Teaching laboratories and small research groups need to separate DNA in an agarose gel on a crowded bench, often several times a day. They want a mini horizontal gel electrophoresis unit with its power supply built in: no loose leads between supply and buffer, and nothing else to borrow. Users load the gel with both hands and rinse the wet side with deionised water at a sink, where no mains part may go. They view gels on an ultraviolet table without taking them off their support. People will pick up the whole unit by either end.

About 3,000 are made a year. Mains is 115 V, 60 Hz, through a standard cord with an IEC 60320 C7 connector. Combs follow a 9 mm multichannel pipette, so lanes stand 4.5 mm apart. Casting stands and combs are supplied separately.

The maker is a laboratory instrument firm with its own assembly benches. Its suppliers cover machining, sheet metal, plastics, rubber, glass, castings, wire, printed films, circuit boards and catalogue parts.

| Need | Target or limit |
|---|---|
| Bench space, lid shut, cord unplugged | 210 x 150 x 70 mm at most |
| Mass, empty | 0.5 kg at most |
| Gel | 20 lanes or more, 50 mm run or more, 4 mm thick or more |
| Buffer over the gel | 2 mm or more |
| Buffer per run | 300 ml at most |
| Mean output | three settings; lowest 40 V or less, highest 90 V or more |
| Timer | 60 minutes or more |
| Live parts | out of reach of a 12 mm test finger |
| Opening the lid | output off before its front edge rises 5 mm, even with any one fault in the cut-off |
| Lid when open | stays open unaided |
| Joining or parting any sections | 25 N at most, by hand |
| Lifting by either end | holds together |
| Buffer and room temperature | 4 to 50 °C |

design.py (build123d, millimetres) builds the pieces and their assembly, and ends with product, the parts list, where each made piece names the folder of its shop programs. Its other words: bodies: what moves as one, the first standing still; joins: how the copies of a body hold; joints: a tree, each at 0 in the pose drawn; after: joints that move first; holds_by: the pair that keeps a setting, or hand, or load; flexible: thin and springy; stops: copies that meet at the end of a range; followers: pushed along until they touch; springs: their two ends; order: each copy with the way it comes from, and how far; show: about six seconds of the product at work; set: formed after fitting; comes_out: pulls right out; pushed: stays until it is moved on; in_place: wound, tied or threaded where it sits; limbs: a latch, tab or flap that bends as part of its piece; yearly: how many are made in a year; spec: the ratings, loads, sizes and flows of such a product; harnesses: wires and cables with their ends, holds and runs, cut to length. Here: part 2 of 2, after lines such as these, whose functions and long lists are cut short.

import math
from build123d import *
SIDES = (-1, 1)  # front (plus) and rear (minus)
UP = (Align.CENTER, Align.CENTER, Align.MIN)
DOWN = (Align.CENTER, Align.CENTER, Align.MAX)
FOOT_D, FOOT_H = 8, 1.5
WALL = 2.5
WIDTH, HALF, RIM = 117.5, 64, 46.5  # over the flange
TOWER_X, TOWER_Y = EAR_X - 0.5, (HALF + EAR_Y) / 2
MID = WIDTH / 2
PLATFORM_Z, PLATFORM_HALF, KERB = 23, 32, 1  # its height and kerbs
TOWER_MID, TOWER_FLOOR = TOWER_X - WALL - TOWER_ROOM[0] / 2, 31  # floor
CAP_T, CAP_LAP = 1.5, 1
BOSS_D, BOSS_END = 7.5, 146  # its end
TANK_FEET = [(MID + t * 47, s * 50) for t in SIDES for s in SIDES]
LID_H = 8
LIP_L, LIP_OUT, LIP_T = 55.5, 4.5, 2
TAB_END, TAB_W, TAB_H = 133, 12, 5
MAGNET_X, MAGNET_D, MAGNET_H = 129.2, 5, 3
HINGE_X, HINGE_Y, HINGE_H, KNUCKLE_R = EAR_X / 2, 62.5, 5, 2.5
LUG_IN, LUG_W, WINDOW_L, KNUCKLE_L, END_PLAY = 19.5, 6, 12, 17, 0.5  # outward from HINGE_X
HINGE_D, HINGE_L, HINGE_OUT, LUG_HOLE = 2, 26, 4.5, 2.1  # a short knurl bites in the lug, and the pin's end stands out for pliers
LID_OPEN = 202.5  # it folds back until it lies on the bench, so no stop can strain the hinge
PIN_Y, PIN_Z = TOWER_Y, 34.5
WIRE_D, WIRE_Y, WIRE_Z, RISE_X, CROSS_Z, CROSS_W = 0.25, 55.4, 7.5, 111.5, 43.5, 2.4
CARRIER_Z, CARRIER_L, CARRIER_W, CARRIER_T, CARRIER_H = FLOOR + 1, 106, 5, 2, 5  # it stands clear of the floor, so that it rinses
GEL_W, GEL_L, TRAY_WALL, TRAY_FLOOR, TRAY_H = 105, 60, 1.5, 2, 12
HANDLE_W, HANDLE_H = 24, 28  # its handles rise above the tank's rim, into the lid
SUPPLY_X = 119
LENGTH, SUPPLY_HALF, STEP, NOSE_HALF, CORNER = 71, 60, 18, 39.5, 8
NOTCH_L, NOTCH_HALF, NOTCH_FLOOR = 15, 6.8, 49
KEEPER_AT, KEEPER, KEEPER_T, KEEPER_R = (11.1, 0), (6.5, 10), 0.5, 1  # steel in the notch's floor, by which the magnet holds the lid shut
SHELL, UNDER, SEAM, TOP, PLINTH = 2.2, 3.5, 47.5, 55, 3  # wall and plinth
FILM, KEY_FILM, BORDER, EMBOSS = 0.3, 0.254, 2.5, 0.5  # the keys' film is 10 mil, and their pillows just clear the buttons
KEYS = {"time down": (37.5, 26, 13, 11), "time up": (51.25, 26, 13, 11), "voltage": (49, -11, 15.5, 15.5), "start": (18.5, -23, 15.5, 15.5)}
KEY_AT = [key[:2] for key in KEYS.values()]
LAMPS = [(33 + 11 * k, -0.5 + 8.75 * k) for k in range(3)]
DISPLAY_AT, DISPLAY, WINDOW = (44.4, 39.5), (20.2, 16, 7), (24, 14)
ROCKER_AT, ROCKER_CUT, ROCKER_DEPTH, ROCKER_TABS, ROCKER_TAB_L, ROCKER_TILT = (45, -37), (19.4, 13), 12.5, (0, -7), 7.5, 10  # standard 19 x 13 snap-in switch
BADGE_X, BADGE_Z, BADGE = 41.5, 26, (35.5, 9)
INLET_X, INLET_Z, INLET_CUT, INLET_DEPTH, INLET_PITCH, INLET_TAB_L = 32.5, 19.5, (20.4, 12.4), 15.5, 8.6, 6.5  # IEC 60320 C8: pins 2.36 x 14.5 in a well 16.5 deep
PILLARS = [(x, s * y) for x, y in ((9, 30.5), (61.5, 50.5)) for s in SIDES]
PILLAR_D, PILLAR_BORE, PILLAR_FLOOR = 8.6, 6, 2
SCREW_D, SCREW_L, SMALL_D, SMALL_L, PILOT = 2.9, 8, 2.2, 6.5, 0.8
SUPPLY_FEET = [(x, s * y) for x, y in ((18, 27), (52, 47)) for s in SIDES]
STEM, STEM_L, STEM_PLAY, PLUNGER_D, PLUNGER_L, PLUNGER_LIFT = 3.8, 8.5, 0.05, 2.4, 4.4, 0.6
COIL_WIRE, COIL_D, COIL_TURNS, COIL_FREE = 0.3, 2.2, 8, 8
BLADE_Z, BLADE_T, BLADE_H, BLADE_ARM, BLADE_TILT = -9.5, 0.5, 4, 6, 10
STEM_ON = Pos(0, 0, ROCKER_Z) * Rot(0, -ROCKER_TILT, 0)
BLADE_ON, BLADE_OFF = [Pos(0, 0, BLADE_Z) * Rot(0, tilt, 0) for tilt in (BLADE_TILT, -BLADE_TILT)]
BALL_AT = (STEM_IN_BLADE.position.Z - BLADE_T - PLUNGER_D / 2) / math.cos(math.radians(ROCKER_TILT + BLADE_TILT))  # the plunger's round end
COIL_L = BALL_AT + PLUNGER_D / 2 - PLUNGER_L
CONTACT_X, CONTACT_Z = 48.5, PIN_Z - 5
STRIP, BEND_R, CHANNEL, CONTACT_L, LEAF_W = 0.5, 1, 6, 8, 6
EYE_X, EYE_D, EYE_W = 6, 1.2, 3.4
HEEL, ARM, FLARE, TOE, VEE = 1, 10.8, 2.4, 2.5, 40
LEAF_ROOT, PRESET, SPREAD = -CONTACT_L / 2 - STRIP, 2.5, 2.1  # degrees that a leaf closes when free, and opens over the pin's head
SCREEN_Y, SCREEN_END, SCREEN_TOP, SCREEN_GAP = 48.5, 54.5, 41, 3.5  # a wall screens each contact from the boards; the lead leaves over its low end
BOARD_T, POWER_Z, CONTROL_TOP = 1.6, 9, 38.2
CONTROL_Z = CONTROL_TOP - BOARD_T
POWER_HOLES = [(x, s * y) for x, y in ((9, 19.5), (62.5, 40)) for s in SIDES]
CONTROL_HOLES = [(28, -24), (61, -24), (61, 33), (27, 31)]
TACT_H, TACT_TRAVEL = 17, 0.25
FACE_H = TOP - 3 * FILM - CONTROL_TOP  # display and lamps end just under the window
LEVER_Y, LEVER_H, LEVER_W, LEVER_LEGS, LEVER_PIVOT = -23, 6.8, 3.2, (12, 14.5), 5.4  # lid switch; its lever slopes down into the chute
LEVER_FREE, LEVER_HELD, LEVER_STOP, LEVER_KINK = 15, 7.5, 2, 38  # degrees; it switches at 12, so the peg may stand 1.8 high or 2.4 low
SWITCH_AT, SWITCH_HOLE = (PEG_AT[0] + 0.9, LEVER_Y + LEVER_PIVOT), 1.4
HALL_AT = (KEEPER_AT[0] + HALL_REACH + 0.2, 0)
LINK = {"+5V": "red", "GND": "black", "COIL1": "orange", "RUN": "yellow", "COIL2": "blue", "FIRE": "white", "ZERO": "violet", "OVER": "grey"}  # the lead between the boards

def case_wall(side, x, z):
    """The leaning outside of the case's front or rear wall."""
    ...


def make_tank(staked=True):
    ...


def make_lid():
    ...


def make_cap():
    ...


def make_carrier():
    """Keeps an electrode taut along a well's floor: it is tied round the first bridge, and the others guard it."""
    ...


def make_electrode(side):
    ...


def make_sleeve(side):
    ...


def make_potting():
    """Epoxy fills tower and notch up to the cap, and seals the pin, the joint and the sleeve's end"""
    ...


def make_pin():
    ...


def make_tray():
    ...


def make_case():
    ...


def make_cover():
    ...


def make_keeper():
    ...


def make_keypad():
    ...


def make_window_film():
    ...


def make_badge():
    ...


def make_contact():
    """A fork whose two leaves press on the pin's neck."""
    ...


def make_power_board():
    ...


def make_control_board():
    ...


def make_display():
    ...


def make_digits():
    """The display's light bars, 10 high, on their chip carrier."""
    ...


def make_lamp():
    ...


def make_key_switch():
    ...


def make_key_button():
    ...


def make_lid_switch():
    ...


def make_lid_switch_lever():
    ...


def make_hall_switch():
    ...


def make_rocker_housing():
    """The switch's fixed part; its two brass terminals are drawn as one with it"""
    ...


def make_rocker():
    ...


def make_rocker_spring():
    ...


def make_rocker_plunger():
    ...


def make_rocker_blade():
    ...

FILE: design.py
def make_inlet():
    with BuildPart() as inlet:
        with BuildSketch():
            RectangleRounded(INLET_CUT[0] + 3, INLET_CUT[1] + 3, 3)
        extrude(amount=2)
        with BuildSketch():
            RectangleRounded(INLET_CUT[0] - 0.4, INLET_CUT[1] - 0.4, 2)
        extrude(amount=-INLET_DEPTH)
        with BuildSketch(Plane.XZ):  # snaps
            end = INLET_CUT[0] / 2
            Polygon((end - 0.3, -SHELL - 0.1), (end - 0.3, -SHELL - 5), (end + 0.6, -SHELL - 0.1), align=None)
            mirror(about=Plane.YZ)
        extrude(amount=2.5, both=True)
        with Locations(*[(s * INLET_PITCH / 2, 0, 1 - INLET_DEPTH) for s in SIDES]):
            Cylinder(4.5, INLET_DEPTH + 1, align=UP, mode=Mode.SUBTRACT)
            Cylinder(1.18, INLET_DEPTH - 1, align=UP)
            Box(0.5, 2.8, INLET_TAB_L + 1, align=DOWN)
    return inlet.part


def make_screw(d, length):
    with BuildPart() as screw:
        Cylinder(0.95 * d, 0.83 * d, align=UP)
        fillet(screw.edges().group_by(Axis.Z)[-1], 0.35 * d)
        with Locations((0, 0, 0.83 * d)), PolarLocations(0, 2, angular_range=180):
            Box(d, d / 4, d / 2, align=DOWN, mode=Mode.SUBTRACT)
        Cylinder(d / 2, length - 0.8 * d, align=DOWN)
        with Locations((0, 0, -length)):
            Cone(0.1 * d, d / 2, 0.8 * d, align=UP)
    return screw.part


def make_rod(d, length):
    with BuildPart() as rod:
        Cylinder(d / 2, length, align=UP)
        chamfer(rod.edges().filter_by(GeomType.CIRCLE), 0.2)
    return rod.part


def make_hinge_pin():
    """The knurl's crests of 2.2 are drawn at the size of the hole that they bite into"""
    with BuildPart() as pin:
        add(make_rod(HINGE_D, HINGE_L))
        with Locations((0, 0, HINGE_OUT + LUG_W / 2)):
            Cylinder(LUG_HOLE / 2 + 0.005, LUG_W / 2)
    return pin.part


def make_foot():
    with BuildPart() as foot:
        Cone(FOOT_D / 2 - 0.65, FOOT_D / 2, FOOT_H, align=DOWN)
    return foot.part


if __name__ == "__main__":
    dock, on_board = Pos(SUPPLY_X, 0, 0), Pos(SUPPLY_X, 0, CONTROL_TOP)
    in_switch = dock * Pos(*ROCKER_AT, TOP)
    flip, to_right = Rot(180, 0, 0), Rot(0, 90, 0)
    pin, potting, cap, contact, carrier, foot = make_pin(), make_potting(), make_cap(), make_contact(), make_carrier(), make_foot()
    lamp, key_switch, key_button = make_lamp(), make_key_switch(), make_key_button()
    screw, small_screw, hinge_pin = make_screw(SCREW_D, SCREW_L), make_screw(SMALL_D, SMALL_L), make_hinge_pin()
    assembly = Compound(children=[
        make_tank(),  # Tank-1
        *[Pos(BOSS_END, s * PIN_Y, PIN_Z) * to_right * pin for s in SIDES],  # Contact pin
        *[Pos(MID, s * WIRE_Y, CARRIER_Z) * Rot(0, 0, 90 - s * 90) * carrier for s in SIDES],  # Wire carrier
        Pos(0, -PIN_Y, 0) * make_electrode(-1),  # Front electrode-1
        Pos(0, PIN_Y, 0) * make_electrode(1),  # Rear electrode-1
        Pos(0, -PIN_Y, 0) * make_sleeve(-1),  # Front sleeve-1
        Pos(0, PIN_Y, 0) * make_sleeve(1),  # Rear sleeve-1
        *[Pos(0, s * PIN_Y, 0) * potting for s in SIDES],  # Potting
        *[Pos(TOWER_MID, s * TOWER_Y, RIM - CAP_T) * cap for s in SIDES],  # Terminal cap
        *[Pos(x, y, FOOT_H) * foot for x, y in TANK_FEET],  # Foot
        Pos(MID, 0, PLATFORM_Z) * make_tray(),  # Gel tray-1
        Pos(0, 0, RIM) * make_lid(),  # Lid-1
        Pos(MAGNET_X, 0, RIM + LID_H - TAB_H) * make_rod(MAGNET_D, MAGNET_H),  # Magnet-1
        *[Pos(HINGE_X + s * (LUG_IN - HINGE_OUT), HINGE_Y, RIM + HINGE_H) * Rot(0, s * 90, 0) * hinge_pin for s in SIDES],  # Hinge pin
        dock * make_case(),  # Case-1
        *[dock * Pos(x, y, FOOT_H) * foot for x, y in SUPPLY_FEET],  # Foot
        dock * case_wall(-1, BADGE_X, BADGE_Z).location * Pos(0, 0, -FILM) * make_badge(),  # Badge-1
        dock * case_wall(1, INLET_X, INLET_Z).location * make_inlet(),  # Mains inlet-1
        *[dock * Pos(CONTACT_X, s * PIN_Y, CONTACT_Z) * contact for s in SIDES],  # Socket contact
        *[dock * Pos(CONTACT_X, s * PIN_Y, CONTACT_Z + STRIP) * small_screw for s in SIDES],  # Contact screw
        dock * Pos(0, 0, POWER_Z) * make_power_board(),  # Power board-1
        *[dock * Pos(x, y, POWER_Z + BOARD_T) * screw for x, y in POWER_HOLES],  # Screw
        dock * make_cover(),  # Cover-1
        dock * Pos(*KEEPER_AT, NOTCH_FLOOR - KEEPER_T) * make_keeper(),  # Keeper-1
        dock * Pos(0, 0, TOP - KEY_FILM - FILM) * make_window_film(),  # Window film-1
        dock * Pos(0, 0, TOP - KEY_FILM) * make_keypad(),  # Keypad-1
        in_switch * make_rocker_housing(),  # Rocker switch-1
        in_switch * STEM_ON * make_rocker(),  # Rocker-1
        in_switch * STEM_ON * Pos(0, 0, -COIL_L) * make_rocker_spring(),  # Rocker spring-1
        in_switch * STEM_ON * Pos(0, 0, -BALL_AT) * make_rocker_plunger(),  # Rocker plunger-1
        in_switch * BLADE_ON * make_rocker_blade(),  # Rocker blade-1
        dock * Pos(0, 0, CONTROL_Z) * make_control_board(),  # Control board-1
        *[dock * Pos(x, y, CONTROL_Z) * flip * screw for x, y in CONTROL_HOLES],  # Screw
        on_board * Pos(*DISPLAY_AT) * make_display(),  # Display-1
        on_board * Pos(*DISPLAY_AT, FACE_H) * make_digits(),  # Display LED digits-1
        *[on_board * Pos(x, y) * lamp for x, y in LAMPS],  # Voltage LED
        *[on_board * Pos(x, y) * key_switch for x, y in KEY_AT],  # Key switch
        *[on_board * Pos(x, y) * key_button for x, y in KEY_AT],  # Key button
        on_board * Pos(*SWITCH_AT) * make_lid_switch(),  # Lid switch-1
        on_board * Pos(SWITCH_AT[0], LEVER_Y, LEVER_H) * Rot(LEVER_HELD, 0, 0) * make_lid_switch_lever(),  # Lid switch lever-1
        on_board * Pos(*HALL_AT) * make_hall_switch(),  # Hall switch-1
        *[dock * Pos(x, y, CONTROL_TOP - PILLAR_FLOOR) * flip * screw for x, y in PILLARS],  # Screw
    ])


def copies(name, first, last):
    return [f"{name}-{n}" for n in range(first, last + 1)]


def docked(x, y, z):
    return [SUPPLY_X + x, y, z]


def put(names, way, travel):
    return {"put": [names] if isinstance(names, str) else names, "from": way, "travel": travel}


def inlet_tab(side):
    middle = case_wall(1, INLET_X, INLET_Z).from_local_coords((-side * INLET_PITCH / 2, 0, -INLET_DEPTH - INLET_TAB_L / 2))
    return {"on": "Mains inlet-1", "by": "flag 2.8", "at": docked(*[round(v, 2) for v in middle]), "out": ABOVE}


def rocker_tab(n):
    return {"on": "Rocker switch-1", "by": "spade 4.8", "at": docked(ROCKER_AT[0] + ROCKER_TABS[n], ROCKER_AT[1], TOP - ROCKER_DEPTH - 1), "out": BELOW}


def in_stem(depth):
    return docked(*[round(v, 3) for v in (Pos(*ROCKER_AT, TOP) * STEM_ON * Pos(0, 0, -depth)).position])


def contact_eye(n, side):
    return {"on": f"Socket contact-{n}", "by": "solder", "at": docked(CONTACT_X + EYE_X + EYE_D, side * (PIN_Y - EYE_W / 2), CONTACT_Z + STRIP / 2), "out": [0, -side, 0]}


def screen_gap(side):
    """A dab of glue holds each output lead beside its solder joint."""
    return {"by": "glue", "on": "Case-1", "at": docked(CONTACT_X + EYE_X + EYE_D, side * (SCREEN_Y - 2), CONTACT_Z + STRIP / 2), "along": REAR}


def sleeved(*way):
    return {"via": [docked(*step) if isinstance(step, tuple) else step for step in way], "cover": "sleeve"}


def plug(ref):
    return {"board": "Power board-1", "ref": ref}


def act(name, joint, grip, at, hold, by, *curve):
    return {"act": name, "joint": joint, "from": curve[0][0], "to": curve[-1][0], "grip": grip, "at": at, "hold": hold, "by": by, "curve": curve, "source": "worked"}


ABOVE, BELOW, RIGHT, REAR, FRONT = [0, 0, 1], [0, 0, -1], [1, 0, 0], [0, 1, 0], [0, -1, 0]
WHITE = "#f1f0ec plastic"
WELLS = {1: "Front", 2: "Rear"}
ROCKER = {"bought": f"snap-in mains switch 21 x 15 with hollow rocker, 1-pole, 6 A 250 V, 3 N; its spring has {COIL_TURNS} active coils, free length {COIL_FREE}, 1.5 N/mm",
          "material": "pa66", "finish": "black plastic"}
TACT = {"bought": "tactile switch 6 x 6 x 17, through-hole, 1.6 N", "material": "pa6", "finish": "black plastic"}
LID_SWITCH = {"bought": "sealed subminiature microswitch 13 x 6, long overtravel, with formed lever 26, 0.15 N, 1 A, PCB"}
DIGITS = {"bought": "two-digit seven-segment LED display 10 mm red, on socket strips", "material": "epoxy"}
ON_BOARD = ["Display-1", "Lid switch-1", "Hall switch-1", *copies("Voltage LED", 1, 3), *copies("Key switch", 1, 4)]
LEAVES = [[f"Socket contact-{n}", f"Contact pin-{n}"] for n in (1, 2)]
CATCH = [["Magnet-1", "Keeper-1"]]
CLICK = ["Rocker plunger-1", "Rocker blade-1"]
LIP_AT, SIDE_AT = [HINGE_X, 1 - HALF - LIP_OUT, RIM + LIP_T / 2], [WALL, 0, RIM + LID_H]  # lying open, the lid is picked up at its side
TRAY_AT, CASE_AT = [MID + GEL_W / 2 + TRAY_WALL, 0, PLATFORM_Z + HANDLE_H - 0.5], docked(LENGTH - CORNER, 0, SEAM)

product = {
    "name": "Mini gel electrophoresis system",
    "yearly": 3000,
    "pieces": {
        "Tank": {"folder": "tank", "material": "PC", "finish": WHITE, "set": True},
        "Lid": {"folder": "lid", "material": "PC", "finish": "clear"},
        "Gel tray": {"folder": "tray", "material": "acrylic", "finish": "clear"},
        "Wire carrier": {"folder": "carrier", "material": "PC", "finish": WHITE},
        "Terminal cap": {"folder": "cap", "material": "PC", "finish": WHITE},
        "Potting": {"folder": "potting", "material": "cast epoxy", "finish": WHITE},
        "Contact pin": {"folder": "pin", "material": "brass C360", "finish": "nickel"},
        "Case": {"folder": "case", "material": "ABS V0", "finish": WHITE},
        "Cover": {"folder": "cover", "material": "ABS V0", "finish": WHITE},
        "Keeper": {"folder": "keeper", "material": "stainless steel 430", "finish": "stainless steel"},
        "Keypad": {"folder": "keypad", "material": "PET", "finish": "#0a74c8 plastic", "flexible": True},
        "Window film": {"folder": "window", "material": "PET", "finish": "clear"},
        "Badge": {"folder": "badge", "material": "PET", "finish": "#b4bac0 plastic"},
        "Socket contact": {"folder": "contact", "material": "phosphor bronze", "finish": "tin", "flexible": True},
        "Power board": {"folder": "power_board", "material": "FR4", "finish": "green plastic"},
        "Control board": {"folder": "control_board", "material": "FR4", "finish": "green plastic"},
        **{f"{well} electrode": {"bought": "platinum wire 0.25 mm, 99.99%", "material": "platinum", "finish": "silver", "flexible": True} for well in WELLS.values()},
        **{f"{well} sleeve": {"bought": "PTFE sleeving 0.3 x 0.9", "material": "PTFE", "finish": "white plastic", "flexible": True} for well in WELLS.values()},
        "Hinge pin": {"bought": "knurled hinge pin 2 x 26", "material": "stainless steel 304", "finish": "stainless steel", "grams": 0.6},
        "Magnet": {"bought": "MAGNET 5x3"},
        "Foot": {"bought": "FOOT 8x1.5"},
        "Screw": {"bought": "TAPPING 2.9x8"},
        "Contact screw": {"bought": "TAPPING 2.2x6.5"},
        "Mains inlet": {"bought": "IEC appliance inlet C8, 2.5 A 250 V, snap-in", "material": "pa66", "finish": "black plastic", "grams": 4},
        "Rocker switch": {**ROCKER, "grams": 2.45},
        "Rocker": {**ROCKER, "grams": 0.9},
        "Rocker spring": {**ROCKER, "material": "spring steel", "finish": "steel", "grams": 0.03},
        "Rocker plunger": {**ROCKER, "finish": "white plastic", "grams": 0.02},
        "Rocker blade": {**ROCKER, "material": "brass C260", "finish": "silver", "grams": 0.3},
        "Key switch": {**TACT, "grams": 0.25},
        "Key button": {**TACT, "grams": 0.15},
        "Lid switch": {**LID_SWITCH, "material": "pbt", "finish": "black plastic", "grams": 0.5},
        "Lid switch lever": {**LID_SWITCH, "material": "stainless steel 301", "finish": "stainless steel", "grams": 0.1},
        "Hall switch": {"bought": "Hall switch DRV5033AJ, TO-92, 12 mT at most", "material": "epoxy", "finish": "black plastic", "grams": 0.15},
        "Display": {**DIGITS, "finish": "black plastic", "grams": 3},
        "Display LED digits": {**DIGITS, "finish": "#f0142d plastic", "grams": 0.4},  # the part of the one-piece display that lights
        "Voltage LED": {"bought": "LED 3 mm green, on a spacer", "material": "epoxy", "finish": "#1c7a4a plastic", "grams": 0.3},
    },
    "bodies": {
        "tank": ["Tank-1"],
        "lid": ["Lid-1", "Magnet-1"],
        "tray": ["Gel tray-1"],
        "supply": ["Case-1", "Cover-1", "Keeper-1", "Window film-1", "Keypad-1", "Badge-1", "Mains inlet-1", "Rocker switch-1", "Power board-1", "Control board-1", "Display LED digits-1",
                   *ON_BOARD, *copies("Socket contact", 1, 2), *copies("Contact screw", 1, 2), *copies("Screw", 1, 12), *copies("Foot", 5, 8)],
        "rocker": ["Rocker-1", "Rocker spring-1"],
        "plunger": ["Rocker plunger-1"],
        "blade": ["Rocker blade-1"],
        "lever": ["Lid switch lever-1"],
        **{f"{key} button": [f"Key button-{n}"] for n, key in enumerate(KEYS, 1)},
    },
    "joins": [
        *[join for n, well in WELLS.items() for join in (
            ["Tank-1", f"Wire carrier-{n}", "stake"], [f"{well} electrode-1", f"Wire carrier-{n}", "tie"], [f"{well} electrode-1", f"Contact pin-{n}", "solder"],
            [f"Contact pin-{n}", "Tank-1", "press"], [f"Potting-{n}", "Tank-1", "glue"],
            [f"Terminal cap-{n}", "Tank-1", "glue"], [f"Hinge pin-{n}", "Tank-1", "press"])],
        *[[name, "Tank-1", "glue"] for name in copies("Foot", 1, 4)],
        *[[name, "Case-1", "glue"] for name in ["Badge-1", *copies("Foot", 5, 8)]],
        *[[name, "Control board-1", "solder"] for name in ON_BOARD],
        ["Magnet-1", "Lid-1", "glue"], ["Keeper-1", "Cover-1", "glue"], ["Keypad-1", "Cover-1", "glue"], ["Window film-1", "Keypad-1", "glue"],
        ["Rocker switch-1", "Cover-1", "snap"], ["Mains inlet-1", "Case-1", "snap"],
    ],
    "joints": [
        # the lid swings freely; no piece but the bench ends its opening
        {"name": "lid", "type": "hinge", "on": "tank", "moves": "lid", "at": [HINGE_X, HINGE_Y, RIM + HINGE_H], "axis": [-1, 0, 0], "range": [0, LID_OPEN], "holds_by": "hand"},
        # the tray only lies between its kerbs, and lifts out as soon as the lid is upright
        {"name": "tray", "type": "slide", "on": "tank", "moves": "tray", "at": [MID, 0, PLATFORM_Z], "axis": ABOVE, "range": [0, 40], "comes_out": True, "after": {"lid": LID_OPEN}, "holds_by": "hand"},
        # both contacts hold the supply, which is free as soon as the lid's tab has left its notch
        {"name": "dock", "type": "slide", "on": "tank", "moves": "supply", "at": [BOSS_END, 0, PIN_Z], "axis": RIGHT, "range": [0, 30], "comes_out": True,
         "after": {"lid": LID_OPEN}, "holds_by": ["Socket contact-1", "Contact pin-1"]},
        {"name": "power", "type": "hinge", "on": "supply", "moves": "rocker", "at": in_stem(0), "axis": REAR, "range": [0, 2 * ROCKER_TILT], "holds_by": CLICK},
        {"name": "plunger", "type": "slide", "on": "rocker", "moves": "plunger", "at": in_stem(COIL_L), "axis": list(STEM_ON.z_axis.direction), "range": [0, PLUNGER_LIFT]},
        {"name": "blade", "type": "hinge", "on": "supply", "moves": "blade", "at": docked(*ROCKER_AT, TOP + BLADE_Z), "axis": FRONT, "range": [0, 2 * BLADE_TILT]},
        {"name": "interlock", "type": "hinge", "on": "supply", "moves": "lever", "at": docked(SWITCH_AT[0], LEVER_Y, CONTROL_TOP + LEVER_H), "axis": RIGHT,
         "range": [LEVER_STOP - LEVER_HELD, LEVER_FREE - LEVER_HELD]},
        *[{"name": f"{key} key", "type": "slide", "on": "supply", "moves": f"{key} button", "at": docked(x, y, CONTROL_TOP + TACT_H), "axis": BELOW, "range": [0, TACT_TRAVEL]}
          for key, (x, y, w, h) in KEYS.items()],
    ],
    "stops": [{"joint": "lid", "at": 0, "between": ["Lid-1", "Tank-1"]}, {"joint": "dock", "at": 0, "between": ["Case-1", "Tank-1"]},
              *[{"joint": "power", "at": end, "between": ["Rocker-1", "Rocker switch-1"]} for end in (0, 2 * ROCKER_TILT)],
              *[{"joint": "blade", "at": end, "between": ["Rocker blade-1", "Rocker switch-1"]} for end in (0, 2 * BLADE_TILT)]],
    "springs": [{"copy": "Rocker spring-1", "from": ["rocker", in_stem(0)], "to": ["plunger", in_stem(COIL_L)]}],
    "limbs": [{"name": f"leaf {n}{name}", "of": f"Socket contact-{n}", "box": [[-3 * ARM, min(0, s * CHANNEL), 0], [LEAF_ROOT, max(0, s * CHANNEL), 2 * LEAF_W]],
               "at": docked(CONTACT_X + LEAF_ROOT, side * PIN_Y + s * (CHANNEL + STRIP) / 2, PIN_Z), "axis": [0, 0, -s], "range": [-PRESET, SPREAD]}
              for n, side in enumerate(SIDES, 1) for name, s in zip("ab", SIDES)],
    "followers": [{"joint": "interlock", "between": ["Lid switch lever-1", "Lid-1"], "toward": 1},
                  {"joint": "blade", "between": ["Rocker blade-1", "Rocker-1"], "pushed": True},  # the plunger throws it just ahead of the stem
                  {"joint": "plunger", "between": CLICK, "toward": -1},
                  *[{"joint": f"leaf {n}{name}", "between": [f"leaf {n}{name}", f"Contact pin-{n}"], "toward": -1} for n in (1, 2) for name in "ab"]],
    "harnesses": [  # every lead at mains voltage is sleeved; the three plugs are keyed
        {"name": "Inlet", "after": "Contact screw-2", "ends": {"plug": plug("J1") | {"keyed": "blue housing"}, "n": inlet_tab(-1), "l": inlet_tab(1)},
         "runs": [sleeved("plug", 34, "n"), sleeved("plug", 26, "l")],
         "wires": [["N_IN", "plug.1", "n.1", "AWG22 blue", 0.5], ["L_IN", "plug.3", "l.1", "AWG22 brown", 0.5]]},
        {"name": "Rocker", "after": "Contact screw-2", "ends": {"plug": plug("J3") | {"keyed": "black housing"}, "a": rocker_tab(0), "b": rocker_tab(1)},
         "runs": [sleeved("plug", 65, (55, -28, 30), (48, -25, 21), (40, -31, 18), (42, -41, 19), "a"), sleeved("plug", 65, (55, -27, 31), (44, -24, 27), (31, -27, 22), (32, -36, 20), "b")],
         "wires": [["L_FUSED", "plug.1", "a.1", "AWG22 brown", 0.5], ["L", "plug.3", "b.1", "AWG22 brown", 0.5]]},
        {"name": "Output", "after": "Contact screw-2", "ends": {"plug": plug("J5") | {"keyed": "red housing"}, "plus": contact_eye(1, -1), "minus": contact_eye(2, 1)},
         "holds": {"front": screen_gap(-1), "rear": screen_gap(1)},
         "runs": [sleeved("plug", 40, "front", 3.5, "plus"), sleeved("plug", 75, (63, 0, 29), (64, 20, 28), (61, 36, 29), "rear", 3.5, "minus")],
         "wires": [["OUT_PLUS", "plug.1", "plus.1", "AWG22 red", 0.5], ["OUT_MINUS", "plug.3", "minus.1", "AWG22 black", 0.5]]},
        {"name": "Link", "after": "Contact screw-2", "ends": {"power": plug("J7"), "control": {"board": "Control board-1", "ref": "J1"}},
         "runs": [["power", 80, docked(14, -8, 28), docked(19, 2, 31), docked(7, 19, 31), "control"]],
         "wires": [[net, f"power.{n}", f"control.{n}", f"AWG26 {colour}", 0.2] for n, (net, colour) in enumerate(LINK.items(), 1)]},
    ],
    "order": [
        put("Tank-1", ABOVE, 50),
        put(copies("Contact pin", 1, 2), RIGHT, 25),
        *[step for n, well in WELLS.items() for step in (  # each wire is strung and sleeved on the bench
            {"group": f"electrode {n}", "steps": [
                put(f"Wire carrier-{n}", ABOVE, 10), {"put": [f"{well} electrode-1"], "in_place": "threaded"}, {"put": [f"{well} sleeve-1"], "in_place": "threaded"}]},
            put(f"@electrode {n}", ABOVE, 45))],
        {"put": copies("Potting", 1, 2), "in_place": "poured"},
        put(copies("Terminal cap", 1, 2), ABOVE, 10),
        put(copies("Foot", 1, 4), BELOW, 10),
        {"group": "panel", "steps": [
            put("Cover-1", ABOVE, 20),
            {"group": "controls", "steps": [
                put("Control board-1", ABOVE, 10),
                put(["Display-1", "Display LED digits-1"], ABOVE, 10),
                put(copies("Voltage LED", 1, 3), ABOVE, 10),
                put(copies("Key switch", 1, 4) + copies("Key button", 1, 4), ABOVE, 10),
                put(["Lid switch-1", "Lid switch lever-1"], ABOVE, 10),
                put("Hall switch-1", ABOVE, 10)]},
            put("@controls", BELOW, 25),
            put(copies("Screw", 5, 8), BELOW, 15),
            put("Keeper-1", ABOVE, 10),
            put("Window film-1", ABOVE, 10),
            put("Keypad-1", ABOVE, 10),
            put(["Rocker switch-1", "Rocker-1", "Rocker spring-1", *CLICK], ABOVE, 25)]},
        {"group": "supply", "steps": [
            put("Case-1", ABOVE, 50),
            put("Power board-1", ABOVE, 45),
            put(copies("Screw", 1, 4), ABOVE, 45),
            put("Mains inlet-1", REAR, 25),
            put(copies("Socket contact", 1, 2), ABOVE, 25),
            put(copies("Contact screw", 1, 2), ABOVE, 25),
            put("@panel", ABOVE, 25),
            put(copies("Screw", 9, 12), BELOW, 45),
            put(copies("Foot", 5, 8), BELOW, 10),
            put("Badge-1", FRONT, 10)]},
        put("@supply", RIGHT, 50),
        put("Gel tray-1", ABOVE, 30),
        {"group": "lid", "steps": [put("Lid-1", ABOVE, 10), put("Magnet-1", BELOW, 10)]},
        put("@lid", ABOVE, 15),
        *[{"put": [f"Hinge pin-{n}"], "path": [[-s * (HINGE_L - HINGE_OUT + 1), 0, 0], [0, 10, 0]]} for n, s in enumerate(SIDES, 1)],
    ],
    "show": [
        {"move": {"power": 2 * ROCKER_TILT}, "seconds": 0.3}, {"move": {"lid": LID_OPEN}, "seconds": 1},
        {"move": {"dock": 30, "tray": 40}, "seconds": 1}, {"move": {"dock": 0, "tray": 0}, "seconds": 1},
        {"move": {"lid": 0}, "seconds": 1}, {"move": {"power": 0}, "seconds": 0.3},
        {"move": {"start key": TACT_TRAVEL}, "seconds": 0.1}, {"move": {"start key": 0}, "seconds": 0.1}, {"light": True, "seconds": 1.4},
    ],
    "spec": {
        "size": [190, 130, 55], "grams": 450,
        "volts": 115, "watts": 32, "range_c": [4, 55], "meets": ["water"], "mates": [],
        "wetted": ["Tank-1", "Gel tray-1", "Lid-1", *copies("Wire carrier", 1, 2), *copies("Potting", 1, 2),
                   *[f"{well} {part}-1" for well in WELLS.values() for part in ("electrode", "sleeve")]],
        "acts": [
            act("open lid", "lid", "Lid-1", LIP_AT, "Tank-1", CATCH, [0, 1.6], [1, 0.5], [3, 0.3], [90, 0], [180, -0.25], [LID_OPEN, -0.22]),
            act("dock supply", "dock", "Case-1", CASE_AT, "Tank-1", LEAVES, [30, 0.7], [4.6, 1], [2.9, 16], [2, 5], [0, 2]),
            act("seat tray", "tray", "Gel tray-1", TRAY_AT, "Tank-1", [], [40, -0.2], [0, -0.2]),
            act("shut lid", "lid", "Lid-1", SIDE_AT, "Tank-1", CATCH, [LID_OPEN, 0.47], [180, 0.5], [90, 0], [3, -0.6], [1, -1], [0, -3.3]),
            act("switch on", "power", "Rocker-1", docked(ROCKER_AT[0] - 5.4, ROCKER_AT[1], TOP + 2.7), "Case-1", ["Rocker spring-1", CLICK], [2 * ROCKER_TILT, 3], [12, 2.2], [8, -0.4], [0, -1]),
            # the finger presses the keypad's film, and that the button; the smaller time keys click at 3 N
            act("key press", "start key", "Key button-4", docked(*KEY_AT[3], CONTROL_TOP + TACT_H), "Case-1", ["dome of the bought switch", "embossed film"], [0, 0.8], [0.15, 2.4], [0.2, 2], [TACT_TRAVEL, 2.9]),
            act("lift tray", "tray", "Gel tray-1", TRAY_AT, "Tank-1", [], [0, 0.2], [40, 0.2]),
            act("pull supply off", "dock", "Case-1", CASE_AT, "Tank-1", LEAVES, [0, 2], [0.4, 16], [1.5, 5], [4.6, 1], [30, 0.7]),
        ],
    },
}
